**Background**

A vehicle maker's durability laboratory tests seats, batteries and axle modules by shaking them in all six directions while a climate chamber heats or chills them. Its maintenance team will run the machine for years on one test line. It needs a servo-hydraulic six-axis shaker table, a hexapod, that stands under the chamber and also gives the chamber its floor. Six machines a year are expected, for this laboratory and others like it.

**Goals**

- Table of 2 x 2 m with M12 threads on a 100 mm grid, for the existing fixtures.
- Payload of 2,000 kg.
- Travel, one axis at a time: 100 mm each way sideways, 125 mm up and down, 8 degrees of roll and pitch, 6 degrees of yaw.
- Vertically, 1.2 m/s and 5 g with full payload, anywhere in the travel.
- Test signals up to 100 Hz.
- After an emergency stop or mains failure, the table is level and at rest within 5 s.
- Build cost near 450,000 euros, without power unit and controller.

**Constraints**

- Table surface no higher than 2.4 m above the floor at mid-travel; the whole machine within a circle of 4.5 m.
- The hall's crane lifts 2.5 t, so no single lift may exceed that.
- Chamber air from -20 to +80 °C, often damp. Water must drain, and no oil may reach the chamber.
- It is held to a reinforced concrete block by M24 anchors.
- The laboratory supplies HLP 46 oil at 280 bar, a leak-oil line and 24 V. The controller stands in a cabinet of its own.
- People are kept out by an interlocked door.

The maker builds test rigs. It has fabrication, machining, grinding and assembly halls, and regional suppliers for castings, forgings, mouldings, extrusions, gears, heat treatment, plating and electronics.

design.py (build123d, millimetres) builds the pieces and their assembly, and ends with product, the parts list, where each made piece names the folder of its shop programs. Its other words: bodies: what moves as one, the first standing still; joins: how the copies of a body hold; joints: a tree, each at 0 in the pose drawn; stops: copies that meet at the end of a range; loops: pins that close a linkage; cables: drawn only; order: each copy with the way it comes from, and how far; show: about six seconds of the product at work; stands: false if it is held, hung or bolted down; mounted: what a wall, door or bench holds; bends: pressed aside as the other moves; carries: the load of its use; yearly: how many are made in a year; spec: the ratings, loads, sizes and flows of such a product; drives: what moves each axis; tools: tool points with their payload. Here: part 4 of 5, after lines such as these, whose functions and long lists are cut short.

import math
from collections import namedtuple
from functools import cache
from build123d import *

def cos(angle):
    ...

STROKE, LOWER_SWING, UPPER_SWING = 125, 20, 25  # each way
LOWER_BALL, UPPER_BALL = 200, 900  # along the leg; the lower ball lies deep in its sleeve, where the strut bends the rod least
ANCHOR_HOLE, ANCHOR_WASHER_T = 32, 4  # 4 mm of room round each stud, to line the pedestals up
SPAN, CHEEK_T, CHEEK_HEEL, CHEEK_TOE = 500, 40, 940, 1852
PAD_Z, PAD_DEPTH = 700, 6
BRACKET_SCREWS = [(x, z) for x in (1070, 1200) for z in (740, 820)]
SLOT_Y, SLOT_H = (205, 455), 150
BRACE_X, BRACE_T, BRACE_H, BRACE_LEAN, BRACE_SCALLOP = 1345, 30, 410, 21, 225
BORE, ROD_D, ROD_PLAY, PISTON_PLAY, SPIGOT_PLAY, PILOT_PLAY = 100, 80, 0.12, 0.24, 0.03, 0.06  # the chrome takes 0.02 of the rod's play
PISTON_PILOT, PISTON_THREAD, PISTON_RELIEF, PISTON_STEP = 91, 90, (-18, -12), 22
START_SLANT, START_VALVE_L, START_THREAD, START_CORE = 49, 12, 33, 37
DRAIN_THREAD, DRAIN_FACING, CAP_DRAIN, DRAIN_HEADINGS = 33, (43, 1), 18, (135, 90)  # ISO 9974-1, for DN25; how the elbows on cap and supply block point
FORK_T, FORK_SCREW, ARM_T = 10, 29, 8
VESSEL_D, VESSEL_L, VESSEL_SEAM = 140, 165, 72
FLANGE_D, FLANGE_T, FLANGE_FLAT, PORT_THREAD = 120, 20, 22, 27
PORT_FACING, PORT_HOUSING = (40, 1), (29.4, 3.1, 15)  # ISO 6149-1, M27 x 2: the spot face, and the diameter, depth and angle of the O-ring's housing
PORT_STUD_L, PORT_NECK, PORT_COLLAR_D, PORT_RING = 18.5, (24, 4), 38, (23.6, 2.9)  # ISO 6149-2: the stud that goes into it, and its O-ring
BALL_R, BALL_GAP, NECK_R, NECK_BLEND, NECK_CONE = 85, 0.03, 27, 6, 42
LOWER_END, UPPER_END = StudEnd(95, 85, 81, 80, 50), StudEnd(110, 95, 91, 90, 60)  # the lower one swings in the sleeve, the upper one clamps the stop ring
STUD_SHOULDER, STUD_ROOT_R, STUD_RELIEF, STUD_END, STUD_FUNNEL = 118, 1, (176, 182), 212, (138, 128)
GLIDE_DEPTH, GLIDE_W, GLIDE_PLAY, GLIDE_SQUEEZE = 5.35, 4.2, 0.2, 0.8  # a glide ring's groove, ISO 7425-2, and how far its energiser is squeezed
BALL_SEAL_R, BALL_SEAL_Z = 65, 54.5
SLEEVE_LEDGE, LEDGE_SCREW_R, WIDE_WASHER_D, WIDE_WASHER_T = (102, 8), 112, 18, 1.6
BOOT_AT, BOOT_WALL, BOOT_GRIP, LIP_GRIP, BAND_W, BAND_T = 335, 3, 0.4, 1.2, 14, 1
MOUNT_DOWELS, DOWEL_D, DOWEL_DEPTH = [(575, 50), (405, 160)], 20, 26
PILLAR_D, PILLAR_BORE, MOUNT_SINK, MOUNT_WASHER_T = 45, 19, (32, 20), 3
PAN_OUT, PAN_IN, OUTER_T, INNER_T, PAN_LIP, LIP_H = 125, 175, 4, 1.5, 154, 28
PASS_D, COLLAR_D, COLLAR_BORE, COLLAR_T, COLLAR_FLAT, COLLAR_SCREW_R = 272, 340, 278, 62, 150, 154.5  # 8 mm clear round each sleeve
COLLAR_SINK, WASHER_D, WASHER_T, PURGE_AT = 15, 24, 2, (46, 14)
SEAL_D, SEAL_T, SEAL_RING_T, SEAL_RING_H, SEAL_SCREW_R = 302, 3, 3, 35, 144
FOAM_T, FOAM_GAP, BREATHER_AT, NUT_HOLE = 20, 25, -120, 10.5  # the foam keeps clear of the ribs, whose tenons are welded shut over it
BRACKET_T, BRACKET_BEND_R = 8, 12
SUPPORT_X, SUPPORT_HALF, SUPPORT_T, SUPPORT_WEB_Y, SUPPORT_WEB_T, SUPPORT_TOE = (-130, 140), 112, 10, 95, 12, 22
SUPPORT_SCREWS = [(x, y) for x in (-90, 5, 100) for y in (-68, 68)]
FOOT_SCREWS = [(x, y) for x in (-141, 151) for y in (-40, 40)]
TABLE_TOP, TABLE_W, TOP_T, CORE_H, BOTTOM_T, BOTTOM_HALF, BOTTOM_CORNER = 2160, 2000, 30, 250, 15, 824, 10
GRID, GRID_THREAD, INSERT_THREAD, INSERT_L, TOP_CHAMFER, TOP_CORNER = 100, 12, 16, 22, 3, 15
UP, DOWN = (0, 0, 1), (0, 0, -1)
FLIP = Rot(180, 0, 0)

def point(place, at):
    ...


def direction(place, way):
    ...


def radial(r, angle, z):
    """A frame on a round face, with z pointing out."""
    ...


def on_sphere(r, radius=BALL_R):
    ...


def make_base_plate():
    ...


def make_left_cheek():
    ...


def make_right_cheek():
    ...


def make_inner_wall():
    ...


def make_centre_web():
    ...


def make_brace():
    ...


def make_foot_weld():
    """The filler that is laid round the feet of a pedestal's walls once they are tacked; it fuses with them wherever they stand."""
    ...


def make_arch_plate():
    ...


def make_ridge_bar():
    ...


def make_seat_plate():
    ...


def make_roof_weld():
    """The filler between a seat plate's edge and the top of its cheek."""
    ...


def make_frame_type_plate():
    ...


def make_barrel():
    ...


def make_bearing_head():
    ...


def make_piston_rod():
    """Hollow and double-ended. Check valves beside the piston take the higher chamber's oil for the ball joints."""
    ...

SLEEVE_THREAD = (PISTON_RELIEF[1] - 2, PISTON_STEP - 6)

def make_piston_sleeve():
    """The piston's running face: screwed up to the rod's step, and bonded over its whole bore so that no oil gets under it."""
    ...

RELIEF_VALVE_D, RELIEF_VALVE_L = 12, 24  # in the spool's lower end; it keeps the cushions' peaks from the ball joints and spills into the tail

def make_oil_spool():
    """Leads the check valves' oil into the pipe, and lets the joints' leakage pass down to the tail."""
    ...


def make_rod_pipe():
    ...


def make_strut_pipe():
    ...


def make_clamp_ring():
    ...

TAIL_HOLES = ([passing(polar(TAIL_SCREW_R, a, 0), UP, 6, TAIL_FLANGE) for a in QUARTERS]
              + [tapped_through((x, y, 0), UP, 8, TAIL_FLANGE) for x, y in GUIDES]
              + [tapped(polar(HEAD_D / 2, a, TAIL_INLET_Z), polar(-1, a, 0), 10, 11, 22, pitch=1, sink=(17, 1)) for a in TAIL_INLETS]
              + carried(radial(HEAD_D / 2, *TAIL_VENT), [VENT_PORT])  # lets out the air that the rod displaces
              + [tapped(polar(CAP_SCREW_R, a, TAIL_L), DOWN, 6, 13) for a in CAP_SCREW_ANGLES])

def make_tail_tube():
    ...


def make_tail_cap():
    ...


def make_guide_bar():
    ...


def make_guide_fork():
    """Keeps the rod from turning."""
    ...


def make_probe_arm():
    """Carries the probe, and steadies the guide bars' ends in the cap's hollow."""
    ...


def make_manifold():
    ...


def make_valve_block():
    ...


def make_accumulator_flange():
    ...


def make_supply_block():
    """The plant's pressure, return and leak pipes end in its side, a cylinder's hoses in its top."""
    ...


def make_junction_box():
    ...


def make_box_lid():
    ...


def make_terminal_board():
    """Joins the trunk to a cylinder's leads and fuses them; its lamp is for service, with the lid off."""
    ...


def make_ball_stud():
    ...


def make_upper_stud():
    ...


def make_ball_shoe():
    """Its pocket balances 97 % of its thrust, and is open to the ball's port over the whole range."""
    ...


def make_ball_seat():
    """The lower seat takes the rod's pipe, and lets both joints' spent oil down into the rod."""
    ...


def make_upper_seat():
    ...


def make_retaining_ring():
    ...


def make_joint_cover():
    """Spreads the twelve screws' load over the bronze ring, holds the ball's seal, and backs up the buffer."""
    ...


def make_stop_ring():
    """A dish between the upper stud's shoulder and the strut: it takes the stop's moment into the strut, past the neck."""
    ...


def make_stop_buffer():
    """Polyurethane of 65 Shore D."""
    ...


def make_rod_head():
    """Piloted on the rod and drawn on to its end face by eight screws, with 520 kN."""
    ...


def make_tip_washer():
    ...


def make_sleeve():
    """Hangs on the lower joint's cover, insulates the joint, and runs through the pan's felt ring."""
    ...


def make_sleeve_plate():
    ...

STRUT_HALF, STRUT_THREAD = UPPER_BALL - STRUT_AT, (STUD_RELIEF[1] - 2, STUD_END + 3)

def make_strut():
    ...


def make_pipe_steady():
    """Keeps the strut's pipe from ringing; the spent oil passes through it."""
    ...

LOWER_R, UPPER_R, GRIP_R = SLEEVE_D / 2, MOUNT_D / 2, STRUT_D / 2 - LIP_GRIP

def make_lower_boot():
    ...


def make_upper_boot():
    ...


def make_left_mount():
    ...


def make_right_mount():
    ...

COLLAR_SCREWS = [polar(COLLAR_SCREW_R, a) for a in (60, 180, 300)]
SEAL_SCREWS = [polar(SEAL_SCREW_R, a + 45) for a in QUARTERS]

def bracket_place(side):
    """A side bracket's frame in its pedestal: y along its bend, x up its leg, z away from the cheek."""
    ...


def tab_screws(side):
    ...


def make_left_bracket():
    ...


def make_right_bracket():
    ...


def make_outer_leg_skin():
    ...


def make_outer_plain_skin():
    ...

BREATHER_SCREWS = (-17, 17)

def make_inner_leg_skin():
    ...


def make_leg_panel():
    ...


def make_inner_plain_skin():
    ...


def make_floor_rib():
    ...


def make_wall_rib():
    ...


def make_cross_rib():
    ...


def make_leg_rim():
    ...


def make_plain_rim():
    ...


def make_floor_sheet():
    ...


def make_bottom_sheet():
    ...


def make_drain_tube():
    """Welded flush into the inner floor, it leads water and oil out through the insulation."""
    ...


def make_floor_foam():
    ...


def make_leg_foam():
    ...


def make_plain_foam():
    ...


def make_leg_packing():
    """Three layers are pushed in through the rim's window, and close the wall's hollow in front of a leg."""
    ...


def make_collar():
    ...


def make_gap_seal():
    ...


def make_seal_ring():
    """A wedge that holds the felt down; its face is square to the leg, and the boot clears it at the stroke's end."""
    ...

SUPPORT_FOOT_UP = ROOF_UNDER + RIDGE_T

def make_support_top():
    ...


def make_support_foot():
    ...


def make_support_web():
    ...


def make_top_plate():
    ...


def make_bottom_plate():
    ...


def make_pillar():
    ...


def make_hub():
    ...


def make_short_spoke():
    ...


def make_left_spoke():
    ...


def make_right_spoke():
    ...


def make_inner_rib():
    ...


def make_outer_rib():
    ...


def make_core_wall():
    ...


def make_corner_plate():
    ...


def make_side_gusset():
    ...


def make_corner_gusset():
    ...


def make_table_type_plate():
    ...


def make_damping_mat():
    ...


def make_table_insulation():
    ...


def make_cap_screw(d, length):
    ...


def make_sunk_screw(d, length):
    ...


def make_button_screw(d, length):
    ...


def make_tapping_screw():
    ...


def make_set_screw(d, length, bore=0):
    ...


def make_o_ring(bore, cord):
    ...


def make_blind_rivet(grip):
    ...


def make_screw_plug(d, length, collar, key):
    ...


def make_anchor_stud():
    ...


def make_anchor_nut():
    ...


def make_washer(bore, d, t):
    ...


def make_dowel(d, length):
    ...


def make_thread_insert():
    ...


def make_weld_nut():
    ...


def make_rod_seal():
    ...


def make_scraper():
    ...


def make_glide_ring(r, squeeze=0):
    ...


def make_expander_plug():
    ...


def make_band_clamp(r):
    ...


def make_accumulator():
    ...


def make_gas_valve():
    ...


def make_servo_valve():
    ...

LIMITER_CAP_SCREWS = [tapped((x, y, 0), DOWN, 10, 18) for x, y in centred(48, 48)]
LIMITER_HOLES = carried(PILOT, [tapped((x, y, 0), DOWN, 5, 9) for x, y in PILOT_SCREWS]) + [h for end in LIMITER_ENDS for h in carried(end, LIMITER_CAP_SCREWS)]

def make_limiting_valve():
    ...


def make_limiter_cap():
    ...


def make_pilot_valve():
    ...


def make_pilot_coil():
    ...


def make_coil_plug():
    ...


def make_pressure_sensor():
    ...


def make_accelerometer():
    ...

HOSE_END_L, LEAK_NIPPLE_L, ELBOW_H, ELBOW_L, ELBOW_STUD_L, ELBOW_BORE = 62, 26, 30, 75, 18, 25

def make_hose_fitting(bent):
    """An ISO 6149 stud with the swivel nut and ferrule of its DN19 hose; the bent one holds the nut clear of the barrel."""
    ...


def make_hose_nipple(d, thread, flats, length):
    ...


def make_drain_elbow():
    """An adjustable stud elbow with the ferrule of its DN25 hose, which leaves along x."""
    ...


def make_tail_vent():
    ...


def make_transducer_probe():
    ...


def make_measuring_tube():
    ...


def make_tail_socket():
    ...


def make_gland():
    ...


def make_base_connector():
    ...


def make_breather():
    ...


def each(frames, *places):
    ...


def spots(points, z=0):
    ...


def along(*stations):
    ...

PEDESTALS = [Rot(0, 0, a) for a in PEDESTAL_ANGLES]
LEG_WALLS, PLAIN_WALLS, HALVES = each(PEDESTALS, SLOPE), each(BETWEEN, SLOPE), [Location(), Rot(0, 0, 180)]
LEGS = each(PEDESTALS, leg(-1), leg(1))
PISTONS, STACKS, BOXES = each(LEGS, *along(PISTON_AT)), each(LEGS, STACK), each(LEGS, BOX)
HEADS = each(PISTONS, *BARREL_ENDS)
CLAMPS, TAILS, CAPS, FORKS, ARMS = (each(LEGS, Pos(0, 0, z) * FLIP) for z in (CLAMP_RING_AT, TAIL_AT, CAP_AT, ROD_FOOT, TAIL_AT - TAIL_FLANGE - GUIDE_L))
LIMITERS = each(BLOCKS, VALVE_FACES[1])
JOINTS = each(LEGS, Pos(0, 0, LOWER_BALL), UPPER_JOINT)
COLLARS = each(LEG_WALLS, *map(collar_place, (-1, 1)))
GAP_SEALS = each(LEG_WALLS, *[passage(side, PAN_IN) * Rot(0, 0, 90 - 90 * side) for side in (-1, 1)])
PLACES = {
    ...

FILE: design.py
    "Collar washer": each(each(COLLARS, *spots(COLLAR_SCREWS, COLLAR_SINK)), FLIP),
    "Collar screw": each(each(COLLARS, *spots(COLLAR_SCREWS, COLLAR_SINK - WASHER_T)), FLIP),
    "Purge plug": each(COLLARS, radial(COLLAR_D / 2 - 1, *PURGE_AT)),
    "Gap seal": GAP_SEALS,
    "Seal ring": each(GAP_SEALS, *along(SEAL_T)),
    "Seal screw": each(GAP_SEALS, *spots(SEAL_SCREWS, SEAL_T + SEAL_RING_T)),
    "Breather": each(LEG_WALLS, Pos(BREATHER_AT, 0, PAN_IN)),
    "Breather screw": each(LEG_WALLS, *spots([(BREATHER_AT, y) for y in BREATHER_SCREWS], PAN_IN + 6)),
    "Support top": each(LEG_WALLS, *along(PAN_OUT - SUPPORT_T)),
    "Support web": each(LEG_WALLS, *[Pos(0, y, SUPPORT_FOOT_UP + SUPPORT_T) * Rot(90, 0, 0) for y in (-SUPPORT_WEB_Y, SUPPORT_WEB_Y + SUPPORT_WEB_T)]),
    "Support foot": each(LEG_WALLS, *along(SUPPORT_FOOT_UP)),
    "Support screw": each(each(LEG_WALLS, *spots(SUPPORT_SCREWS, PAN_OUT - SUPPORT_T)), FLIP),
    "Foot screw": each(LEG_WALLS, *spots(FOOT_SCREWS, SUPPORT_FOOT_UP + SUPPORT_T)),
    "Left bracket": each(PEDESTALS, bracket_place(-1)),
    "Right bracket": each(PEDESTALS, bracket_place(1)),
    "Tab screw": each(PEDESTALS, *tab_screws(-1), *tab_screws(1)),
    "Bracket screw": each(PEDESTALS, *[Pos(x, side * (SPAN + CHEEK_T - PAD_DEPTH + BRACKET_T), z) * Rot(-side * 90, 0, 0) for side in (-1, 1) for x, z in BRACKET_SCREWS]),
}

if __name__ == "__main__":
    assembly = Compound(children=[
        *[place * make_base_plate() for place in PLACES["Base plate"]],  # Base plate
        *[place * make_left_cheek() for place in PLACES["Left cheek"]],  # Left cheek
        *[place * make_right_cheek() for place in PLACES["Right cheek"]],  # Right cheek
        *[place * make_inner_wall() for place in PLACES["Inner wall"]],  # Inner wall
        *[place * make_centre_web() for place in PLACES["Centre web"]],  # Centre web
        *[place * make_brace() for place in PLACES["Brace"]],  # Brace
        *[place * make_foot_weld() for place in PLACES["Foot weld"]],  # Foot weld
        *[place * make_ridge_bar() for place in PLACES["Ridge bar"]],  # Ridge bar
        *[place * make_seat_plate() for place in PLACES["Seat plate"]],  # Seat plate
        *[place * make_arch_plate() for place in PLACES["Arch plate"]],  # Arch plate
        *[place * make_roof_weld() for place in PLACES["Roof weld"]],  # Roof weld
        *[place * make_frame_type_plate() for place in PLACES["Frame type plate"]],  # Frame type plate
        *[place * make_anchor_stud() for place in PLACES["Anchor stud"]],  # Anchor stud
        *[place * make_anchor_nut() for place in PLACES["Anchor nut"]],  # Anchor nut
        *[place * make_supply_block() for place in PLACES["Supply block"]],  # Supply block
        *[place * make_cap_screw(8, 50) for place in PLACES["Supply screw"]],  # Supply screw
        *[place * make_hose_fitting(False) for place in PLACES["Hose nipple"]],  # Hose nipple
        *[place * make_drain_elbow() for place in PLACES["Supply leak nipple"]],  # Supply leak nipple
        *[place * make_base_connector() for place in PLACES["Base connector"]],  # Base connector
        *[place * make_cap_screw(6, 16) for place in PLACES["Connector screw"]],  # Connector screw
        *[place * make_barrel() for place in PLACES["Barrel"]],  # Barrel
        *[place * make_set_screw(8, START_VALVE_L, 3) for place in PLACES["Cushion check valve"]],  # Cushion check valve
        *[place * make_bearing_head() for place in PLACES["Bearing head"]],  # Bearing head
        *[place * make_set_screw(8, 6, 0.6) for place in PLACES["Head jet"]],  # Head jet
        *[place * make_set_screw(5, 6) for place in PLACES["Leak plug"]],  # Leak plug
        *[place * make_hose_nipple(10, 8, 14, LEAK_NIPPLE_L) for place in PLACES["Head leak nipple"]],  # Head leak nipple
        *[place * make_rod_seal() for place in PLACES["Rod seal"]],  # Rod seal
        *[place * make_scraper() for place in PLACES["Scraper"]],  # Scraper
        *[place * make_glide_ring(ROD_D / 2, GLIDE_SQUEEZE) for place in PLACES["Chamber seal"]],  # Chamber seal
        *[place * make_o_ring(94, 3.5) for place in PLACES["Spigot ring"]],  # Spigot ring
        *[place * make_o_ring(129, 3.5) for place in PLACES["Gallery ring"]],  # Gallery ring
        *[place * make_cap_screw(10, 40) for place in PLACES["Keeper screw"]],  # Keeper screw
        *[place * make_cap_screw(12, 80) for place in PLACES["Roof screw"]],  # Roof screw
        *[place * make_clamp_ring() for place in PLACES["Clamp ring"]],  # Clamp ring
        *[place * make_cap_screw(12, 70) for place in PLACES["Clamp screw"]],  # Clamp screw
        *[place * make_tail_tube() for place in PLACES["Tail tube"]],  # Tail tube
        *[place * make_cap_screw(6, 20) for place in PLACES["Tail screw"]],  # Tail screw
        *[place * make_hose_nipple(10, 8, 14, LEAK_NIPPLE_L) for place in PLACES["Tail leak nipple"]],  # Tail leak nipple
        *[place * make_tail_vent() for place in PLACES["Tail vent"]],  # Tail vent
        *[place * make_guide_bar() for place in PLACES["Guide bar"]],  # Guide bar
        *[place * make_probe_arm() for place in PLACES["Probe arm"]],  # Probe arm
        *[place * make_sunk_screw(5, 20) for place in PLACES["Arm screw"]],  # Arm screw
        *[place * make_transducer_probe() for place in PLACES["Transducer probe"]],  # Transducer probe
        *[place * make_o_ring(155, 2.5) for place in PLACES["Cap ring"]],  # Cap ring
        *[place * make_tail_cap() for place in PLACES["Tail cap"]],  # Tail cap
        *[place * make_cap_screw(6, 30) for place in PLACES["Cap screw"]],  # Cap screw
        *[place * make_drain_elbow() for place in PLACES["Cap leak nipple"]],  # Cap leak nipple
        *[place * make_tail_socket() for place in PLACES["Tail socket"]],  # Tail socket
        *[place * make_cap_screw(3, 8) for place in PLACES["Socket screw"]],  # Socket screw
        *[place * make_piston_rod() for place in PLACES["Piston rod"]],  # Piston rod
        *[place * make_piston_sleeve() for place in PLACES["Piston sleeve"]],  # Piston sleeve
        *[place * make_set_screw(8, 12, 3) for place in PLACES["Check valve"]],  # Check valve
        *[place * make_oil_spool() for place in PLACES["Oil spool"]],  # Oil spool
        *[place * make_screw_plug(RELIEF_VALVE_D, RELIEF_VALVE_L, 17, 6) for place in PLACES["Relief valve"]],  # Relief valve
        *[place * make_o_ring(32.5, 2) for place in PLACES["Spool ring"]],  # Spool ring
        *[place * make_o_ring(30.5, 2) for place in PLACES["Step ring"]],  # Step ring
        *[place * make_rod_pipe() for place in PLACES["Rod pipe"]],  # Rod pipe
        *[place * make_strut_pipe() for place in PLACES["Strut pipe"]],  # Strut pipe
        *[place * make_pipe_steady() for place in PLACES["Pipe steady"]],  # Pipe steady
        *[place * make_o_ring(12.5, 2) for place in PLACES["Pipe ring"]],  # Pipe ring
        *[place * make_guide_fork() for place in PLACES["Guide fork"]],  # Guide fork
        *[place * make_sunk_screw(6, 20) for place in PLACES["Fork screw"]],  # Fork screw
        *[place * make_measuring_tube() for place in PLACES["Measuring tube"]],  # Measuring tube
        *[place * make_manifold() for place in PLACES["Manifold"]],  # Manifold
        *[place * make_cap_screw(8, 50) for place in PLACES["Manifold screw"]],  # Manifold screw
        *[place * make_o_ring(18, 2.5) for place in PLACES["Port ring"]],  # Port ring
        *[place * make_o_ring(13, 2) for place in PLACES["Feed ring"]],  # Feed ring
        *[place * make_o_ring(17, 2) for place in PLACES["Riser ring"]],  # Riser ring
        *[place * make_screw_plug(18, 12, 23, 8) for place in PLACES["Gallery plug"]],  # Gallery plug
        *[place * make_hose_fitting(True) for place in PLACES["Port nipple"]],  # Port nipple
        *[place * make_o_ring(7, 1.5) for place in PLACES["Sensor ring"]],  # Sensor ring
        *[place * make_pressure_sensor() for place in PLACES["Pressure sensor"]],  # Pressure sensor
        *[place * make_cap_screw(4, 12) for place in PLACES["Sensor screw"]],  # Sensor screw
        *[place * make_o_ring(31, 2.5) for place in PLACES["Flange ring"]],  # Flange ring
        *[place * make_accumulator_flange() for place in PLACES["Accumulator flange"]],  # Accumulator flange
        *[place * make_cap_screw(8, 25) for place in PLACES["Flange screw"]],  # Flange screw
        *[place * make_o_ring(*PORT_RING) for place in PLACES["Accumulator ring"]],  # Accumulator ring
        *[place * make_accumulator() for place in PLACES["Accumulator"]],  # Accumulator
        *[place * make_gas_valve() for place in PLACES["Gas valve"]],  # Gas valve
        *[place * make_valve_block() for place in PLACES["Valve block"]],  # Valve block
        *[place * make_screw_plug(16, 12, 21, 8) for place in PLACES["Block plug"]],  # Block plug
        *[place * make_cap_screw(8, 150) for place in PLACES["Block screw"]],  # Block screw
        *[place * make_servo_valve() for place in PLACES["Servo valve"]],  # Servo valve
        *[place * make_cap_screw(8, 45) for place in PLACES["Valve screw"]],  # Valve screw
        *[place * make_cap_screw(8, 120) for place in PLACES["Stack screw"]],  # Stack screw
        *[place * make_limiting_valve() for place in PLACES["Limiting valve"]],  # Limiting valve
        *[place * make_limiter_cap() for place in PLACES["Limiter cap"]],  # Limiter cap
        *[place * make_pilot_valve() for place in PLACES["Pilot valve"]],  # Pilot valve
        *[place * make_pilot_coil() for place in PLACES["Pilot coil"]],  # Pilot coil
        *[place * make_coil_plug() for place in PLACES["Coil plug"]],  # Coil plug
        *[place * make_cap_screw(5, 50) for place in PLACES["Pilot screw"]],  # Pilot screw
        *[place * make_junction_box() for place in PLACES["Junction box"]],  # Junction box
        *[place * make_sunk_screw(6, 20) for place in PLACES["Box screw"]],  # Box screw
        *[place * make_gland() for place in PLACES["Gland"]],  # Gland
        *[place * make_terminal_board() for place in PLACES["Terminal board"]],  # Terminal board
        *[place * make_cap_screw(3, 8) for place in PLACES["Board screw"]],  # Board screw
        *[place * make_box_lid() for place in PLACES["Box lid"]],  # Box lid
        *[place * make_cap_screw(3, 8) for place in PLACES["Lid screw"]],  # Lid screw
        *[place * make_rod_head() for place in PLACES["Rod head"]],  # Rod head
        *[place * make_o_ring(79.5, 2.5) for place in PLACES["Tip ring"]],  # Tip ring
        *[place * make_tip_washer() for place in PLACES["Tip washer"]],  # Tip washer
        *[place * make_cap_screw(12, 55) for place in PLACES["Tip screw"]],  # Tip screw
        *[place * make_sleeve() for place in PLACES["Sleeve"]],  # Sleeve
        *[place * make_sleeve_plate() for place in PLACES["Sleeve plate"]],  # Sleeve plate
        *[place * make_cap_screw(8, 20) for place in PLACES["Sleeve screw"]],  # Sleeve screw
        *[place * make_washer(6.4, WIDE_WASHER_D, WIDE_WASHER_T) for place in PLACES["Ledge washer"]],  # Ledge washer
        *[place * make_cap_screw(6, 20) for place in PLACES["Ledge screw"]],  # Ledge screw
        *[place * make_ball_seat() for place in PLACES["Ball seat"]],  # Ball seat
        *[place * make_upper_seat() for place in PLACES["Upper seat"]],  # Upper seat
        *[place * make_o_ring(183.5, 2.5) for place in PLACES["Seat ring"]],  # Seat ring
        *[place * make_expander_plug() for place in PLACES["Seat plug"]],  # Seat plug
        *[place * make_set_screw(8, 6, 0.4) for place in PLACES["Seat jet"]],  # Seat jet
        *[place * make_dowel(8, 20) for place in PLACES["Seat pin"]],  # Seat pin
        *[place * make_o_ring(11, 1.5) for place in PLACES["Oilway ring"]],  # Oilway ring
        *[place * make_o_ring(183.5, 2.5) for place in PLACES["Face ring"]],  # Face ring
        *[place * make_ball_shoe() for place in PLACES["Ball shoe"]],  # Ball shoe
        *[place * make_o_ring(69.5, 2.5) for place in PLACES["Shoe ring"]],  # Shoe ring
        *[place * make_retaining_ring() for place in PLACES["Retaining ring"]],  # Retaining ring
        *[place * make_glide_ring(BALL_R) for place in PLACES["Glide ring"]],  # Glide ring
        *[place * make_o_ring(183.5, 2.5) for place in PLACES["Cover ring"]],  # Cover ring
        *[place * make_glide_ring(BALL_SEAL_R, GLIDE_SQUEEZE) for place in PLACES["Ball seal"]],  # Ball seal
        *[place * make_joint_cover() for place in PLACES["Joint cover"]],  # Joint cover
        *[place * make_cap_screw(12, 120) for place in PLACES["Joint screw"]],  # Joint screw
        *[place * make_ball_stud() for place in PLACES["Ball stud"]],  # Ball stud
        *[place * make_o_ring(76.5, 2.5) for place in PLACES["Stud ring"]],  # Stud ring
        *[place * make_upper_stud() for place in PLACES["Upper stud"]],  # Upper stud
        *[place * make_o_ring(86.5, 2.5) for place in PLACES["Upper stud ring"]],  # Upper stud ring
        *[place * make_stop_buffer() for place in PLACES["Stop buffer"]],  # Stop buffer
        *[place * make_washer(6.4, WIDE_WASHER_D, WIDE_WASHER_T) for place in PLACES["Buffer washer"]],  # Buffer washer
        *[place * make_cap_screw(6, 25) for place in PLACES["Buffer screw"]],  # Buffer screw
        *[place * make_stop_ring() for place in PLACES["Stop ring"]],  # Stop ring
        *[place * make_strut() for place in PLACES["Strut"]],  # Strut
        *[place * make_screw_plug(10, 8, 18, 5) for place in PLACES["Bleed plug"]],  # Bleed plug
        *[place * make_lower_boot() for place in PLACES["Lower boot"]],  # Lower boot
        *[place * make_band_clamp(LOWER_R + BOOT_WALL) for place in PLACES["Lower band"]],  # Lower band
        *[place * make_upper_boot() for place in PLACES["Upper boot"]],  # Upper boot
        *[place * make_band_clamp(UPPER_R + BOOT_WALL) for place in PLACES["Upper band"]],  # Upper band
        *[place * make_left_mount() for place in PLACES["Left mount"]],  # Left mount
        *[place * make_right_mount() for place in PLACES["Right mount"]],  # Right mount
        *[place * make_dowel(DOWEL_D, 40) for place in PLACES["Mount dowel"]],  # Mount dowel
        *[place * make_washer(17, 30, MOUNT_WASHER_T) for place in PLACES["Mount washer"]],  # Mount washer

        *[place * make_cap_screw(16, 320) for place in PLACES["Mount screw"]],  # Mount screw
        *[place * make_pillar() for place in PLACES["Pillar"]],  # Pillar
        *[place * make_bottom_plate() for place in PLACES["Bottom plate"]],  # Bottom plate
        *[place * make_hub() for place in PLACES["Hub"]],  # Hub
        *[place * make_short_spoke() for place in PLACES["Short spoke"]],  # Short spoke
        *[place * make_left_spoke() for place in PLACES["Left spoke"]],  # Left spoke
        *[place * make_right_spoke() for place in PLACES["Right spoke"]],  # Right spoke
        *[place * make_inner_rib() for place in PLACES["Inner rib"]],  # Inner rib
        *[place * make_outer_rib() for place in PLACES["Outer rib"]],  # Outer rib
        *[place * make_core_wall() for place in PLACES["Core wall"]],  # Core wall
        *[place * make_side_gusset() for place in PLACES["Side gusset"]],  # Side gusset
        *[place * make_corner_gusset() for place in PLACES["Corner gusset"]],  # Corner gusset
        *[place * make_corner_plate() for place in PLACES["Corner plate"]],  # Corner plate
        *[place * make_cap_screw(6, 20) for place in PLACES["Corner screw"]],  # Corner screw
        *[place * make_table_type_plate() for place in PLACES["Table type plate"]],  # Table type plate
        *[place * make_cap_screw(8, 25) for place in PLACES["Gusset screw"]],  # Gusset screw
        *[place * make_damping_mat() for place in PLACES["Damping mat"]],  # Damping mat
        *[place * make_table_insulation() for place in PLACES["Table insulation"]],  # Table insulation
        *[place * make_top_plate() for place in PLACES["Top plate"]],  # Top plate
        *[place * make_sunk_screw(8, 45) for place in PLACES["Top screw"]],  # Top screw
        *[place * make_thread_insert() for place in PLACES["Thread insert"]],  # Thread insert
        *[place * make_accelerometer() for place in PLACES["Accelerometer"]],  # Accelerometer
        *[place * make_cap_screw(5, 14) for place in PLACES["Accelerometer screw"]],  # Accelerometer screw
        *[place * make_base_connector() for place in PLACES["Table connector"]],  # Table connector
        *[place * make_cap_screw(6, 16) for place in PLACES["Table connector screw"]],  # Table connector screw
        *[place * make_bottom_sheet() for place in PLACES["Bottom sheet"]],  # Bottom sheet
        *[place * make_outer_leg_skin() for place in PLACES["Outer leg skin"]],  # Outer leg skin
        *[place * make_outer_plain_skin() for place in PLACES["Outer plain skin"]],  # Outer plain skin
        *[place * make_weld_nut() for place in PLACES["Leg wall nut"]],  # Leg wall nut
        *[place * make_weld_nut() for place in PLACES["Plain wall nut"]],  # Plain wall nut
        *[place * make_drain_tube() for place in PLACES["Drain tube"]],  # Drain tube
        *[place * make_hose_nipple(10, 8, 14, LEAK_NIPPLE_L) for place in PLACES["Drain nipple"]],  # Drain nipple
        *[place * make_floor_rib() for place in PLACES["Floor rib"]],  # Floor rib
        *[place * make_wall_rib() for place in PLACES["Wall rib"]],  # Wall rib
        *[place * make_cross_rib() for place in PLACES["Cross rib"]],  # Cross rib
        *[place * make_floor_foam() for place in PLACES["Floor foam"]],  # Floor foam
        *[place * make_leg_foam() for place in PLACES["Leg foam"]],  # Leg foam
        *[place * make_plain_foam() for place in PLACES["Plain foam"]],  # Plain foam
        *[place * make_floor_sheet() for place in PLACES["Floor sheet"]],  # Floor sheet
        *[place * make_inner_leg_skin() for place in PLACES["Inner leg skin"]],  # Inner leg skin
        *[place * make_leg_panel() for place in PLACES["Leg panel"]],  # Leg panel
        *[place * make_inner_plain_skin() for place in PLACES["Inner plain skin"]],  # Inner plain skin
        *[place * make_leg_rim() for place in PLACES["Leg rim"]],  # Leg rim
        *[place * make_plain_rim() for place in PLACES["Plain rim"]],  # Plain rim
        *[place * make_leg_packing() for place in PLACES["Leg packing"]],  # Leg packing
        *[place * make_blind_rivet(OUTER_T + INNER_T) for place in PLACES["Lip rivet"]],  # Lip rivet
        *[place * make_blind_rivet(2 * INNER_T) for place in PLACES["Rim rivet"]],  # Rim rivet
        *[place * make_collar() for place in PLACES["Collar"]],  # Collar
        *[place * make_washer(8.4, WASHER_D, WASHER_T) for place in PLACES["Collar washer"]],  # Collar washer
        *[place * make_cap_screw(8, 60) for place in PLACES["Collar screw"]],  # Collar screw
        *[place * make_button_screw(10, 20) for place in PLACES["Purge plug"]],  # Purge plug
        *[place * make_gap_seal() for place in PLACES["Gap seal"]],  # Gap seal
        *[place * make_seal_ring() for place in PLACES["Seal ring"]],  # Seal ring
        *[place * make_tapping_screw() for place in PLACES["Seal screw"]],  # Seal screw
        *[place * make_breather() for place in PLACES["Breather"]],  # Breather
        *[place * make_tapping_screw() for place in PLACES["Breather screw"]],  # Breather screw
        *[place * make_support_top() for place in PLACES["Support top"]],  # Support top
        *[place * make_support_web() for place in PLACES["Support web"]],  # Support web
        *[place * make_support_foot() for place in PLACES["Support foot"]],  # Support foot
        *[place * make_button_screw(8, 25) for place in PLACES["Support screw"]],  # Support screw
        *[place * make_cap_screw(10, 25) for place in PLACES["Foot screw"]],  # Foot screw
        *[place * make_left_bracket() for place in PLACES["Left bracket"]],  # Left bracket
        *[place * make_right_bracket() for place in PLACES["Right bracket"]],  # Right bracket
        *[place * make_button_screw(8, 20) for place in PLACES["Tab screw"]],  # Tab screw
        *[place * make_button_screw(10, 20) for place in PLACES["Bracket screw"]],  # Bracket screw
    ])

# ---------------------------------------------------------------- product


def made(name, material, finish, **more):
    return {name: {"folder": name.lower().replace(" ", "_"), "material": material, "finish": finish, **more}}


def unit(what, material, finish, grams, *threads):
    return {"bought": what, "material": material, "finish": finish, "grams": grams, "threads": list(threads)}


def thread(male, d, pitch, start, end):
    return {"male": male, "d": d, "pitch": pitch, "from": [0, 0, start], "to": [0, 0, end]}


def threads_of(holes, male=False):
    return [{"male": male, "d": h.tap, "pitch": h.pitch, "from": h.at, "to": tuple(Vector(h.at) + Vector(h.way) * h.thread)} for h in holes if h.tap]


S355, ALUMINIUM, STAINLESS = "structural steel S355", "aluminium 6061-T6", "stainless steel 304"
GREY, CREAM, YELLOW = "#b9b9bb paint", "#efe6d8 paint", "#dcd80a paint"
TRANSDUCER = "inductive displacement transducer, 250 mm, 24 V, 4 to 20 mA"
LIMITER = "cross-port relief sandwich valve, ISO 10372-04, 315 bar, with a pilot-switched low setting of 50 bar and its port seals"
SOLENOID = "4/2 solenoid valve, ISO 4401-03, 24 V 30 W, with plug"
HOSE_FITTING = "hose fitting M27x2, ISO 6149, with its O-ring and face-seal hose end, DN19, 420 bar"
CONNECTOR = unit("heavy-duty connector, 12 pins, 10 A, in a surface housing", "aluminium", "grey paint", 220)
LEAK_NIPPLE = unit("straight hose fitting M10x1, DN6, with its seal", "steel", "zinc steel", 24, thread(True, 10, 1, 0, -8))
DRAIN_ELBOW = unit("adjustable elbow hose fitting M33x2, DN25, with its seal", "steel", "zinc steel", 520, thread(True, DRAIN_THREAD, 2, 0, -ELBOW_STUD_L))
WELD_NUT = unit("hexagon weld nut M8, DIN 929", STAINLESS, "stainless steel", 6, thread(False, 8, 1.25, -0.9, 6.5))
WIDE_WASHER = unit("wide washer M6, ISO 7093, 6.4 x 18 x 1.6", "steel", "zinc steel", 2.8)
# 42CrMo4 is bought quenched and tempered, cap screws are class 12.9, O-rings 90 Shore A. All threads are locked, and those in oil sealed,
# with anaerobic compound, which is not listed as a join
PIECES = {
    **made("Base plate", S355, GREY),
    **made("Left cheek", S355, GREY),
    **made("Right cheek", S355, GREY),
    **made("Inner wall", S355, GREY),
    **made("Centre web", S355, GREY),
    **made("Brace", S355, GREY),
    **made("Ridge bar", S355, GREY),
    **made("Seat plate", S355, GREY),
    **made("Arch plate", S355, GREY),
    **made("Frame type plate", ALUMINIUM, "aluminium"),
    **made("Supply block", "steel C45", "zinc steel"),
    **made("Barrel", "steel C45", GREY),
    **made("Bearing head", "ductile iron", GREY),
    **made("Clamp ring", "steel C45", "#17a24b paint"),
    **made("Tail tube", ALUMINIUM, YELLOW, threads=threads_of(TAIL_HOLES)),
    **made("Guide bar", "alloy steel 42CrMo4", "steel", threads=[thread(True, 8, 1.25, -2.5, -11)]),
    **made("Probe arm", ALUMINIUM, "aluminium"),
    **made("Tail cap", ALUMINIUM, YELLOW),
    **made("Piston rod", "alloy steel 42CrMo4", "chrome", threads=[thread(True, PISTON_THREAD, 2, PISTON_RELIEF[1], PISTON_STEP)]),
    **made("Piston sleeve", "phosphor bronze", "bronze", threads=[thread(False, PISTON_THREAD, 2, *SLEEVE_THREAD)]),
    **made("Oil spool", "aluminium 7075-T6", "aluminium"),
    **made("Rod pipe", S355, "steel"),
    **made("Strut pipe", S355, "steel"),
    **made("Pipe steady", "rubber NBR", "black rubber"),
    **made("Guide fork", "phosphor bronze", "bronze"),
    **made("Manifold", "steel C45", "nickel"),
    **made("Accumulator flange", "steel C45", "nickel"),
    **made("Valve block", "steel C45", "nickel"),
    **made("Junction box", ALUMINIUM, "aluminium"),
    **made("Terminal board", "FR4", "green plastic"),
    **made("Box lid", ALUMINIUM, "aluminium"),
    **made("Rod head", "aluminium 7075-T6", "aluminium"),
    **made("Tip washer", "alloy steel 42CrMo4", "steel"),
    **made("Sleeve", "acetal (POM)", "#3a3a3d plastic"),
    **made("Sleeve plate", ALUMINIUM, "#27365f paint"),
    **made("Ball seat", "aluminium 7075-T6", "aluminium"),
    **made("Upper seat", "aluminium 7075-T6", "aluminium"),
    **made("Ball shoe", "phosphor bronze", "bronze"),
    **made("Retaining ring", "phosphor bronze", "bronze"),
    **made("Joint cover", "alloy steel 42CrMo4", "blackened steel"),
    **made("Stop ring", "alloy steel 42CrMo4", "blackened steel"),
    **made("Stop buffer", "TPU", "#b5722c plastic"),
    **made("Ball stud", "alloy steel 42CrMo4", "steel", threads=[thread(True, LOWER_END.thread, 2, STUD_RELIEF[1], STUD_END)]),
    **made("Upper stud", "alloy steel 42CrMo4", "steel", threads=[thread(True, UPPER_END.thread, 2, STUD_RELIEF[1], STUD_END)]),
    **made("Strut", "alloy steel 42CrMo4", "#3a3a3d paint",
           threads=[thread(False, size.thread, 2, *[end * (STRUT_HALF - z) for z in STRUT_THREAD]) for end, size in ((-1, LOWER_END), (1, UPPER_END))]),
    **made("Lower boot", "rubber NBR", "#5c5f5f rubber"),
    **made("Upper boot", "rubber NBR", "#5c5f5f rubber"),
    **made("Left mount", ALUMINIUM, "aluminium"),
    **made("Right mount", ALUMINIUM, "aluminium"),
    **made("Bottom plate", ALUMINIUM, "aluminium"),
    **made("Hub", ALUMINIUM, "aluminium"),
    **made("Pillar", ALUMINIUM, "aluminium"),
    **made("Short spoke", ALUMINIUM, "aluminium"),
    **made("Left spoke", ALUMINIUM, "aluminium"),
    **made("Right spoke", ALUMINIUM, "aluminium"),
    **made("Inner rib", ALUMINIUM, "aluminium"),
    **made("Outer rib", ALUMINIUM, "aluminium"),
    **made("Core wall", ALUMINIUM, "aluminium"),
    **made("Side gusset", ALUMINIUM, "aluminium"),
    **made("Corner gusset", ALUMINIUM, "aluminium"),
    **made("Corner plate", ALUMINIUM, "aluminium"),
    **made("Table type plate", ALUMINIUM, "aluminium"),
    **made("Damping mat", "rubber EPDM", "black rubber"),
    **made("Table insulation", "foam", "black foam"),
    **made("Top plate", ALUMINIUM, "aluminium"),
    **made("Bottom sheet", STAINLESS, CREAM),
    **made("Outer leg skin", STAINLESS, CREAM),
    **made("Outer plain skin", STAINLESS, CREAM),
    **made("Floor rib", STAINLESS, CREAM),
    **made("Wall rib", STAINLESS, CREAM),
    **made("Cross rib", STAINLESS, CREAM),
    **made("Floor foam", "foam", "black foam"),
    **made("Leg foam", "foam", "black foam"),
    **made("Plain foam", "foam", "black foam"),
    **made("Leg packing", "foam", "#efe6d8 foam"),
    **made("Floor sheet", STAINLESS, CREAM),
    **made("Drain tube", STAINLESS, CREAM),
    **made("Inner leg skin", STAINLESS, CREAM),
    **made("Leg panel", STAINLESS, CREAM),
    **made("Inner plain skin", STAINLESS, CREAM),
    **made("Leg rim", STAINLESS, CREAM),
    **made("Plain rim", STAINLESS, CREAM),
    **made("Collar", "acetal (POM)", "#efe6d8 plastic"),
    **made("Gap seal", "felt", "grey felt"),
    **made("Seal ring", ALUMINIUM, CREAM),
    **made("Support top", "mild steel S235", CREAM),
    **made("Support web", "mild steel S235", CREAM),
    **made("Support foot", "mild steel S235", CREAM),
    **made("Left bracket", "mild steel S235", CREAM),
    **made("Right bracket", "mild steel S235", CREAM),
    "Foot weld": unit("MAG welding wire G4Si1, as laid in fillet welds", "steel", GREY, 8400),
    "Roof weld": unit("MAG welding wire G4Si1, as laid along the roof", "steel", GREY, 1090),
    "Anchor stud": {"bought": "ROD M24x116"},
    "Anchor nut": unit("tall hexagon nut M24 with a captive hardened washer 60 x 4", "steel", "zinc steel", 263, thread(False, 24, 3, ANCHOR_WASHER_T, 40)),
    "Supply screw": {"bought": "ISO4762 M8x50"},
    "Hose nipple": unit("straight " + HOSE_FITTING, "steel", "zinc steel", 520, thread(True, PORT_THREAD, 2, -3.5, -16)),
    "Supply leak nipple": DRAIN_ELBOW,
    "Base connector": CONNECTOR,
    "Connector screw": {"bought": "ISO4762 M6x16"},
    "Cushion check valve": unit("screw-in check valve M8, 700 bar", "steel", "steel", 4, thread(True, 8, 1.25, 0, -START_VALVE_L)),
    "Head jet": unit("screw-in orifice M8, 0.6 mm", "brass", "brass", 2, thread(True, 8, 1.25, 0, -6)),
    "Leak plug": {"bought": "ISO4026 M5x6"},
    "Head leak nipple": LEAK_NIPPLE,
    "Rod seal": unit("low-friction rod seal 80 x 90 x 7.5, nitrile u-cup", "rubber NBR", "black rubber", 10),
    "Scraper": unit("snap-in rod wiper seal 80 x 88 x 7, ISO 6195 A, nitrile", "rubber NBR", "#1c3f9c rubber", 6),
    "Chamber seal": unit("polyurethane glide ring seal 80 x 90.7 x 4.2 with its energiser, 600 bar, 2 m/s", "TPU", "#2f7f78 plastic", 7),
    "Spigot ring": {"bought": "ORING 94x3.5", "material": "rubber NBR"},
    "Gallery ring": {"bought": "ORING 129x3.5", "material": "rubber NBR"},
    "Keeper screw": {"bought": "ISO4762 M10x40"},
    "Roof screw": {"bought": "ISO4762 M12x80"},
    "Clamp screw": {"bought": "ISO4762 M12x70"},
    "Tail screw": {"bought": "ISO4762 M6x20"},
    "Tail leak nipple": LEAK_NIPPLE,
    "Tail vent": unit("breather plug M16x1.5 with its filter", "steel", "zinc steel", 45, thread(True, 16, 1.5, 0, -12)),
    "Arm screw": {"bought": "ISO10642 M5x20"},
    "Transducer probe": unit(TRANSDUCER, "stainless steel 304", "stainless steel", 170, thread(True, 12, 1, 0, -ARM_T)),
    "Cap ring": {"bought": "ORING 155x2.5", "material": "rubber NBR"},
    "Cap screw": {"bought": "ISO4762 M6x30"},
    "Cap leak nipple": DRAIN_ELBOW,
    "Tail socket": unit("oil-tight square-flange connector, 4 pins, with its plug", "aluminium", "nickel", 25),
    "Socket screw": {"bought": "ISO4762 M3x8"},
    "Check valve": unit("screw-in check valve M8, 700 bar", "steel", "steel", 4, thread(True, 8, 1.25, 0, -12)),
    "Relief valve": unit("screw-in relief valve M12x1.5 with its seal, set to 315 bar, 30 l/min", "steel", "steel", 22, thread(True, RELIEF_VALVE_D, 1.5, 0, -RELIEF_VALVE_L)),
    "Spool ring": {"bought": "ORING 32.5x2", "material": "rubber NBR"},
    "Step ring": {"bought": "ORING 30.5x2", "material": "rubber NBR"},
    "Pipe ring": {"bought": "ORING 12.5x2", "material": "rubber NBR"},
    "Fork screw": {"bought": "ISO10642 M6x20"},
    "Measuring tube": unit("measuring tube 14 x 305 for the displacement transducer", "aluminium", "aluminium", 55, thread(True, 16, 1.5, 0, -FORK_T)),
    "Manifold screw": {"bought": "ISO4762 M8x50"},
    "Port ring": {"bought": "ORING 18x2.5", "material": "rubber NBR"},
    "Feed ring": {"bought": "ORING 13x2", "material": "rubber NBR"},
    "Riser ring": {"bought": "ORING 17x2", "material": "rubber NBR"},
    "Gallery plug": unit("screw plug M18x1.5 with its seal, 400 bar", "steel", "zinc steel", 32, thread(True, 18, 1.5, 0, -12)),
    "Port nipple": unit("adjustable 45 degree " + HOSE_FITTING, "steel", "zinc steel", 590, thread(True, PORT_THREAD, 2, -3.5, -16)),
    "Sensor ring": {"bought": "ORING 7x1.5", "material": "rubber NBR"},
    "Pressure sensor": unit("flanged pressure transmitter, 400 bar, 24 V, 4 to 20 mA, with its lead", "stainless steel 304", "stainless steel", 55),
    "Sensor screw": {"bought": "ISO4762 M4x12"},
    "Flange ring": {"bought": "ORING 31x2.5", "material": "rubber NBR"},
    "Flange screw": {"bought": "ISO4762 M8x25"},
    "Accumulator ring": {"bought": "ORING 23.6x2.9", "material": "rubber NBR"},
    "Accumulator": unit("diaphragm accumulator 1.4 l, 330 bar, with an ISO 6149 stud", "steel", "#1a1a1a paint", 4200,
                        thread(True, PORT_THREAD, 2, -PORT_FACING[1] - PORT_NECK[1], -PORT_FACING[1] - PORT_STUD_L), thread(False, 16, 1.5, VESSEL_L, VESSEL_L - 8)),
    "Gas valve": unit("gas charging valve M16x1.5 with its cap", "steel", "zinc steel", 100, thread(True, 16, 1.5, 0, -8)),
    "Block plug": unit("screw plug M16x1.5 with its seal, 400 bar", "steel", "zinc steel", 26, thread(True, 16, 1.5, 0, -12)),
    "Block screw": {"bought": "ISO4762 M8x150"},
    "Servo valve": unit("two-stage servo valve, ISO 10372-04, 75 l/min, 315 bar, 40 mA, with its port seals", "aluminium", "#dfe8ee paint", 1100),
    "Valve screw": {"bought": "ISO4762 M8x45"},
    "Stack screw": {"bought": "ISO4762 M8x120"},
    "Limiting valve": unit(LIMITER, "steel", "#17a24b paint", 4800, *threads_of(LIMITER_HOLES)),
    "Limiter cap": unit(LIMITER, "steel", "nickel", 850, *threads_of([h._replace(thread=14) for h in LIMITER_CAP_SCREWS], True)),
    "Pilot valve": unit(SOLENOID, "cast iron", "#0e86b4 paint", 900),
    "Pilot coil": unit(SOLENOID, "steel", "zinc steel", 500),
    "Coil plug": unit(SOLENOID, "PA6", "black plastic", 20),
    "Pilot screw": {"bought": "ISO4762 M5x50"},
    "Box screw": {"bought": "ISO10642 M6x20"},
    "Gland": {"bought": "GLAND M12"},
    "Board screw": {"bought": "ISO4762 M3x8"},
    "Lid screw": {"bought": "ISO4762 M3x8"},
    "Tip ring": {"bought": "ORING 79.5x2.5", "material": "rubber NBR"},
    "Tip screw": {"bought": "ISO4762 M12x55"},
    "Sleeve screw": {"bought": "ISO4762 M8x20"},
    "Ledge washer": WIDE_WASHER,
    "Ledge screw": {"bought": "ISO4762 M6x20"},
    "Seat ring": {"bought": "ORING 183.5x2.5", "material": "rubber NBR"},
    "Seat plug": unit("expander sealing plug 10 x 11, serrated sleeve with its ball, 350 bar", "steel", "zinc steel", 6),
    "Seat jet": unit("screw-in orifice M8, 0.4 mm", "brass", "brass", 2, thread(True, 8, 1.25, 0, -6)),
    "Seat pin": {"bought": "ISO2338 8x20"},
    "Oilway ring": {"bought": "ORING 11x1.5", "material": "rubber NBR"},
    "Face ring": {"bought": "ORING 183.5x2.5", "material": "rubber NBR"},
    "Shoe ring": {"bought": "ORING 69.5x2.5", "material": "rubber NBR"},
    "Glide ring": unit("PTFE glide ring 170 x 180.7 x 4.2 with its energiser, 400 bar", "PTFE", "#2f7f78 plastic", 21),
    "Cover ring": {"bought": "ORING 183.5x2.5", "material": "rubber NBR"},
    "Ball seal": unit("polyurethane step seal 130 x 140.7 x 4.2 with its energiser", "TPU", "#2f7f78 plastic", 11),
    "Joint screw": {"bought": "ISO4762 M12x120"},
    "Stud ring": {"bought": "ORING 76.5x2.5", "material": "rubber NBR"},
    "Upper stud ring": {"bought": "ORING 86.5x2.5", "material": "rubber NBR"},
    "Buffer washer": WIDE_WASHER,
    "Buffer screw": {"bought": "ISO4762 M6x25"},
    "Bleed plug": unit("screw plug M10x1 with its seal, 400 bar", "steel", "#a3ad3a paint", 12, thread(True, 10, 1, 0, -8)),
    "Lower band": unit("worm-drive hose clip 260 x 14", "stainless steel 304", "stainless steel", 105),
    "Upper band": unit("worm-drive hose clip 416 x 14", "stainless steel 304", "stainless steel", 160),
    "Mount dowel": {"bought": "ISO2338 20x40"},
    "Mount washer": {"bought": "ISO7089 M16"},
    "Mount screw": unit("long socket cap screw M16 x 320, class 12.9", "steel", "blackened steel", 530, thread(True, 16, 2, -263, -320)),
    "Corner screw": {"bought": "ISO4762 M6x20"},
    "Gusset screw": {"bought": "ISO4762 M8x25"},
    "Top screw": {"bought": "ISO10642 M8x45", "finish": "blackened steel"},
    "Thread insert": unit("solid thread insert M12, outside M16x1.5, 22 long", "stainless steel 303", "stainless steel", 15,
                          thread(True, INSERT_THREAD, 1.5, 0, -INSERT_L), thread(False, GRID_THREAD, 1.75, 0, -INSERT_L)),
    "Accelerometer": unit("triaxial accelerometer, 50 g, 24 V 40 mA, with two M12 plugs for its bus", "aluminium", "aluminium", 90),
    "Accelerometer screw": {"bought": "ISO4762 M5x14"},
    "Table connector": CONNECTOR,
    "Table connector screw": {"bought": "ISO4762 M6x16"},
    "Leg wall nut": WELD_NUT,
    "Plain wall nut": WELD_NUT,
    "Drain nipple": unit("hose nipple M10x1 with its seal, for condensate", "brass", "brass", 26, thread(True, 10, 1, 0, -8)),
    "Lip rivet": {**unit("stainless blind rivet 4.8 x 10, dome, grip 4 to 6", STAINLESS, "brass", 2), "set": True},
    "Rim rivet": {**unit("stainless blind rivet 4.8 x 8, dome, grip 2 to 4", STAINLESS, "brass", 2), "set": True},
    "Collar washer": unit("wide washer M8, ISO 7093, 8.4 x 24 x 2", "steel", "zinc steel", 6),
    "Collar screw": {"bought": "ISO4762 M8x60"},
    "Purge plug": {"bought": "ISO7380 M10x20", "finish": "brass"},
    "Seal screw": {"bought": "TAPPING 3.5x13"},
    "Breather": unit("breather vent for the insulation, flanged", "brass", "brass", 120),
    "Breather screw": {"bought": "TAPPING 3.5x13"},
    "Support screw": {"bought": "ISO7380 M8x25", "finish": "brass"},
    "Foot screw": {"bought": "ISO4762 M10x25"},
    "Tab screw": {"bought": "ISO7380 M8x20", "finish": "brass"},
    "Bracket screw": {"bought": "ISO7380 M10x20", "finish": "brass"},
}


def share(name, k=0, of=6):
    """The copies of a piece that belong to the k-th of so many like units."""
    count = len(PLACES[name]) // of
    return [f"{name}-{k * count + i + 1}" for i in range(count)]


def every(*names):
    return [copy for name in names for copy in share(name, 0, 1)]


def place_of(copy):
    name, _, number = copy.rpartition("-")
    return PLACES[name][int(number) - 1]


def fit(copies, travel=120, way=UP):
    """Steps that bring copies in along their own z; those that come the same way go in together."""
    steps = {}
    for copy in copies:
        steps.setdefault(tuple(round(v, 6) + 0 for v in direction(place_of(copy), way)), []).append(copy)
    return [{"put": group, "from": list(start), "travel": travel} for start, group in steps.items()]


def singly(copies, travel=120, way=UP):
    return [step for copy in copies for step in fit([copy], travel, way)]


def lowered(copies, travel=400):
    return [{"put": [copy], "from": list(UP), "travel": travel} for copy in copies]


def led(copies, frame, *moves):
    return [{"put": copies, "path": [direction(frame, move) for move in moves]}]


def built_aside(name, steps, frame=Location(), travel=300, **way_in):
    return [{"group": name, "steps": steps}, {"put": ["@" + name], **(way_in or {"from": direction(frame, UP), "travel": travel})}]


def pedestal_steps(k):
    def own(name):
        return share(name, k, 3)
    weldment = (lowered(own("Base plate") + own("Inner wall") + own("Centre web") + own("Brace"), 1100) + singly(own("Left cheek") + own("Right cheek"))
                + [{"put": own("Foot weld"), "in_place": "poured"}] + fit(own("Ridge bar"), 300) + fit(own("Seat plate"), 300) + fit(own("Arch plate"))
                + [{"put": own("Roof weld"), "in_place": "poured"}])
    steps = built_aside(f"pedestal {k + 1}", weldment) + fit(own("Anchor stud"), way=DOWN)
    for name, lift in (("Anchor nut", 40), ("Supply block", 45), ("Supply screw", 85), ("Hose nipple", 420), ("Supply leak nipple", 420),
                       ("Base connector", 45), ("Connector screw", 70)):
        for copy in own(name):  # from the open side, or through the inner wall's slots
            x, y, _ = point(PEDESTALS[k].inverse(), place_of(copy).position)
            out = [(900, 0, 0)] if x > BRACE_X or lift > BRACE_H else [(0, math.copysign(sum(SLOT_Y) / 2, y) - y, 0), (-500, 0, 0)]
            steps += led([copy], PEDESTALS[k], (0, 0, lift), *out)
    return steps


def head_steps(k):
    def own(name):
        return share(name, k, 12)
    head = (fit(own("Bearing head")) + fit(own("Head jet")) + fit(own("Leak plug")) + fit(own("Head leak nipple"))
            + fit(own("Rod seal"), way=DOWN) + fit(own("Scraper")) + fit(own("Chamber seal"), 30, DOWN) + fit(own("Spigot ring"), way=DOWN))
    return fit(own("Gallery ring"), 400) + built_aside(f"head {k + 1}", head, HEADS[k], travel=400)


def pipe_steps(name, k):
    pipe, rings = share(name, k), share("Pipe ring", 2 * k + (name == "Strut pipe"), 12)
    steady = fit(share("Pipe steady", k), 400) if name == "Strut pipe" else []
    return built_aside(f"{name.lower()} {k + 1}", fit(pipe) + steady + fit(rings[:1], 30, DOWN) + fit(rings[1:], 30), LEGS[k], travel=600)


def cylinder_steps(k):
    def parts(*names, travel=120):
        return [step for name in names for step in fit(share(name, k), travel)]
    spool = parts("Oil spool", "Relief valve") + fit(share("Step ring", k), 30, DOWN) + fit(share("Spool ring", k), 30)
    rod = parts("Piston rod", "Piston sleeve", travel=450) + parts("Check valve") + built_aside(f"spool {k + 1}", spool, LEGS[k], travel=500)
    cap = parts("Tail cap", "Tail socket", "Socket screw")
    manifold = parts("Manifold", "Gallery plug", "Port nipple") + fit(share("Port ring", k) + share("Feed ring", k), 30, DOWN)
    cylinder = (parts("Barrel", "Cushion check valve") + built_aside(f"rod {k + 1}", rod, LEGS[k], travel=600) + head_steps(2 * k) + parts("Keeper screw") + head_steps(2 * k + 1)
                + parts("Clamp ring", "Clamp screw", "Tail tube", "Tail screw", "Tail leak nipple", "Tail vent", "Guide bar", "Guide fork", "Fork screw", "Measuring tube",
                        "Probe arm", "Arm screw", "Transducer probe", "Cap ring", travel=450)
                + built_aside(f"cap {k + 1}", cap, CAPS[k]) + parts("Cap screw", travel=150)
                + built_aside(f"manifold {k + 1}", manifold, STACKS[k]) + parts("Manifold screw", "Flange ring", "Accumulator flange", "Flange screw")
                + parts("Accumulator ring", "Accumulator", "Gas valve")
                + parts("Sensor ring", "Pressure sensor", "Sensor screw", "Junction box", "Box screw", "Gland", "Terminal board", "Board screw", "Box lid", "Lid screw"))
    valves = (parts("Valve block", "Block plug") + built_aside(f"limiter {k + 1}", parts("Limiting valve", "Limiter cap"), LIMITERS[k])
              + parts("Servo valve", "Valve screw", "Stack screw", travel=170) + parts("Pilot valve", "Pilot coil", "Coil plug", "Pilot screw"))
    return (built_aside(f"cylinder {k + 1}", cylinder, path=[direction(LEGS[k], (0, 0, -225)), direction(PEDESTALS[k // 2], (1000, 0, 0))])
            + parts("Roof screw", "Riser ring") + parts("Cap leak nipple", travel=40)
            + built_aside(f"valves {k + 1}", valves, STACKS[k]) + parts("Block screw", travel=180))


def pan_steps():
    outer = (lowered(every("Bottom sheet")) + lowered(every("Outer leg skin", "Outer plain skin"))
             + fit(every("Leg wall nut", "Plain wall nut"), 20) + fit(every("Floor rib", "Wall rib", "Cross rib"), way=(0, 1, 0)))
    inner = lowered(every("Floor sheet", "Inner leg skin", "Inner plain skin", "Leg panel")) + fit(every("Drain tube"), 20, DOWN)
    pan = (built_aside("outer shell", outer) + singly(every("Floor foam", "Leg foam", "Plain foam"), 300) + built_aside("inner shell", inner)
           + lowered(every("Leg rim", "Plain rim")) + fit(every("Lip rivet"), 30) + fit(every("Rim rivet"), 30)
           + singly(every("Leg packing"), 170, (1, 0, 0)) + fit(every("Drain nipple"), 20)
           + fit(every("Collar"), way=DOWN) + fit(every("Collar washer"), 30) + fit(every("Collar screw")) + fit(every("Purge plug"), 20)
           + [step for name in ("Gap seal", "Seal ring", "Seal screw", "Breather", "Breather screw") for step in fit(every(name), 50)])
    supports = [step for k in range(3) for step in built_aside(
        f"support {k + 1}", fit(share("Support foot", k, 3)) + fit(share("Support web", k, 3), way=(0, 1, 0)) + fit(share("Support top", k, 3)), LEG_WALLS[k])]
    return (supports + fit(every("Foot screw"), 40) + built_aside("pan", pan, travel=400)
            + [step for k in range(3) for step in led(share("Support screw", k, 3), LEG_WALLS[k], (0, 0, -30), (600, 0, 0))]
            + fit(every("Left bracket", "Right bracket"), 200, (-1, 0, 0.6)) + fit(every("Tab screw"), 30) + fit(every("Bracket screw"), 40))


def joint_steps(k):
    def own(name):
        return share(name, k, 12)
    cup = fit(share("Upper seat", k // 2)) if k % 2 else fit(share("Ball seat", k // 2)) + fit(share("Seat ring", k // 2), 70, DOWN)
    shoe = fit(own("Ball shoe")) + fit(own("Shoe ring"), 30, DOWN)
    seat = cup + fit(own("Seat plug")) + fit(own("Seat jet")) + fit(own("Seat pin") + own("Oilway ring") + own("Face ring")) + built_aside(f"shoe {k + 1}", shoe, JOINTS[k])
    groups = {"seat": seat, "stud": [step for name in STUD_PARTS[k % 2] for step in fit(share(name, k // 2))],
              "ring": fit(own("Retaining ring")) + fit(own("Glide ring"), 30, DOWN) + fit(own("Cover ring"), 30),
              "cover": fit(own("Joint cover")) + fit(own("Ball seal"), 30, DOWN)}
    return [step for name, steps in groups.items() for step in built_aside(f"{name} {k + 1}", steps, JOINTS[k], travel=230)] + fit(own("Joint screw"), 140)


def upper_joint(k):
    return [MOUNTS[k], *[copy for name in ("Mount dowel", "Upper seat", *BUFFER_PARTS, "Upper boot", "Upper band") for copy in share(name, k)],
            *[copy for name in JOINT_PARTS for copy in share(name, 2 * k + 1, 12)]]


def leg_steps(k):
    """Stud and strut are tightened against each other to 2,500 N m, by their flats."""
    def parts(*names, travel=120, way=UP):
        return [step for name in names for step in fit(share(name, k), travel, way)]
    head = parts("Rod head") + parts("Tip ring", "Sleeve plate", way=DOWN) + parts("Sleeve screw")
    return (built_aside(f"rod head {k + 1}", head, LEGS[k]) + parts("Tip washer", "Tip screw", travel=160) + pipe_steps("Rod pipe", k) + joint_steps(2 * k)
            + parts("Strut") + parts("Sleeve", travel=760) + parts("Ledge washer", "Ledge screw")
            + built_aside(f"lower boot {k + 1}", parts("Lower boot", "Lower band", travel=200), LEGS[k], travel=480) + parts("Bleed plug", travel=30) + pipe_steps("Strut pipe", k))


def mount_steps(k):
    # both boots are slid along the strut for the spanners
    upper = (fit([MOUNTS[k]]) + fit(share("Mount dowel", k)) + joint_steps(2 * k + 1)
             + [step for name in (*BUFFER_PARTS, "Stop ring", "Upper boot", "Upper band") for step in fit(share(name, k), 260)])
    other = (k + 2 * (k % 2) - 1) % 6  # this leg and the one that shares its corner of the table are pushed home for the upper joint
    stud = {n: [f"{name}-{n + 1}" for name in (*STUD_PARTS[1], "Stop ring")] for n in (k, other)}
    homed = {n: [copy for copy in BODIES[f"rod {n + 1}"] + BODIES[f"strut {n + 1}"] if copy not in stud[n]] + (stud[n] + upper_joint(n)) * (n < k) for n in stud}
    return built_aside(f"upper joint {k + 1}", upper, path=[direction(LEGS[k], (0, 0, STROKE - 2)), (0, 0, 500)],
                       aside={copy: direction(LEGS[n], (0, 0, -STROKE)) for n, copies in homed.items() for copy in copies})


def table_steps():
    """The core hangs from the crane while each leg in turn is pushed out, until its dowels enter; the mounts' screws are drawn to 90 kN."""
    core = (lowered(every("Bottom plate", "Hub", "Short spoke", "Left spoke", "Right spoke", "Inner rib", "Outer rib", "Core wall", "Pillar", "Side gusset", "Corner plate"), 300)
            + fit(every("Corner screw"), 40) + lowered(every("Corner gusset"), 300) + fit(every("Gusset screw"), 40) + fit(every("Table type plate"), 20)
            + fit(every("Damping mat"), 300) + fit(every("Table insulation"), 40, DOWN) + fit(every("Accelerometer")) + fit(every("Accelerometer screw")))
    return (built_aside("table core", core) + built_aside("table top", fit(every("Top plate")) + fit(every("Thread insert"), 30))
            + fit(every("Top screw"), 60) + fit(every("Mount washer"), 30) + fit(every("Mount screw"), 350))


def seams(kind, pairs, of):
    return [[a, b, kind] for first, second in pairs for k in range(of) for a in share(first, k, of) for b in share(second, k, of)]


def shell_seams(floor, with_legs, plain, panels):
    """The floor's seam, each wall's to the floor, and each plain wall's to the two panels beside it."""
    walls = [copy for pair in zip(every(with_legs), every(plain)) for copy in pair]
    return ([[*every(floor), "weld"]] + [[wall, every(floor)[cos(60 * k) < 0], "weld"] for k, wall in enumerate(walls)]
            + [[panel, every(plain)[(k - 1) // 2], "weld"] for k, panel in enumerate(panels)])


def rod_travels(shift=(0, 0, 0), turn=(0, 0, 0)):
    """Each rod's travel for a shift and turn of the middle of the table's top."""
    pose, travels = Pos(*shift) * Pos(0, 0, TABLE_TOP) * Rot(*turn) * Pos(0, 0, -TABLE_TOP), {}
    for k, frame in enumerate(LEGS):
        x, y, z = point(frame.inverse() * pose * frame, (0, 0, UPPER_BALL))
        travels[f"rod {k + 1}"] = round(z - on_sphere(math.hypot(x, y), UPPER_BALL - LOWER_BALL) - LOWER_BALL, 1)
    return travels


MOUNTS = [copy for pair in zip(every("Left mount"), every("Right mount")) for copy in pair]
JOINT_PARTS = ("Seat plug", "Seat jet", "Seat pin", "Oilway ring", "Face ring", "Ball shoe", "Shoe ring", "Retaining ring", "Glide ring", "Cover ring", "Ball seal",
               "Joint cover", "Joint screw")
ROD_PARTS = ("Piston rod", "Piston sleeve", "Check valve", "Oil spool", "Relief valve", "Spool ring", "Step ring", "Guide fork", "Fork screw", "Measuring tube", "Rod pipe", "Rod head",
             "Tip ring", "Tip washer", "Tip screw", "Ball seat", "Seat ring", "Sleeve", "Sleeve plate", "Sleeve screw", "Ledge washer", "Ledge screw", "Lower boot", "Lower band")
BUFFER_PARTS = ("Stop buffer", "Buffer washer", "Buffer screw")
STUD_PARTS = (("Ball stud", "Stud ring"), ("Upper stud", "Upper stud ring"))
STRUT_PARTS = ("Strut", *STUD_PARTS[0], *STUD_PARTS[1], "Stop ring", "Bleed plug", "Strut pipe", "Pipe steady")
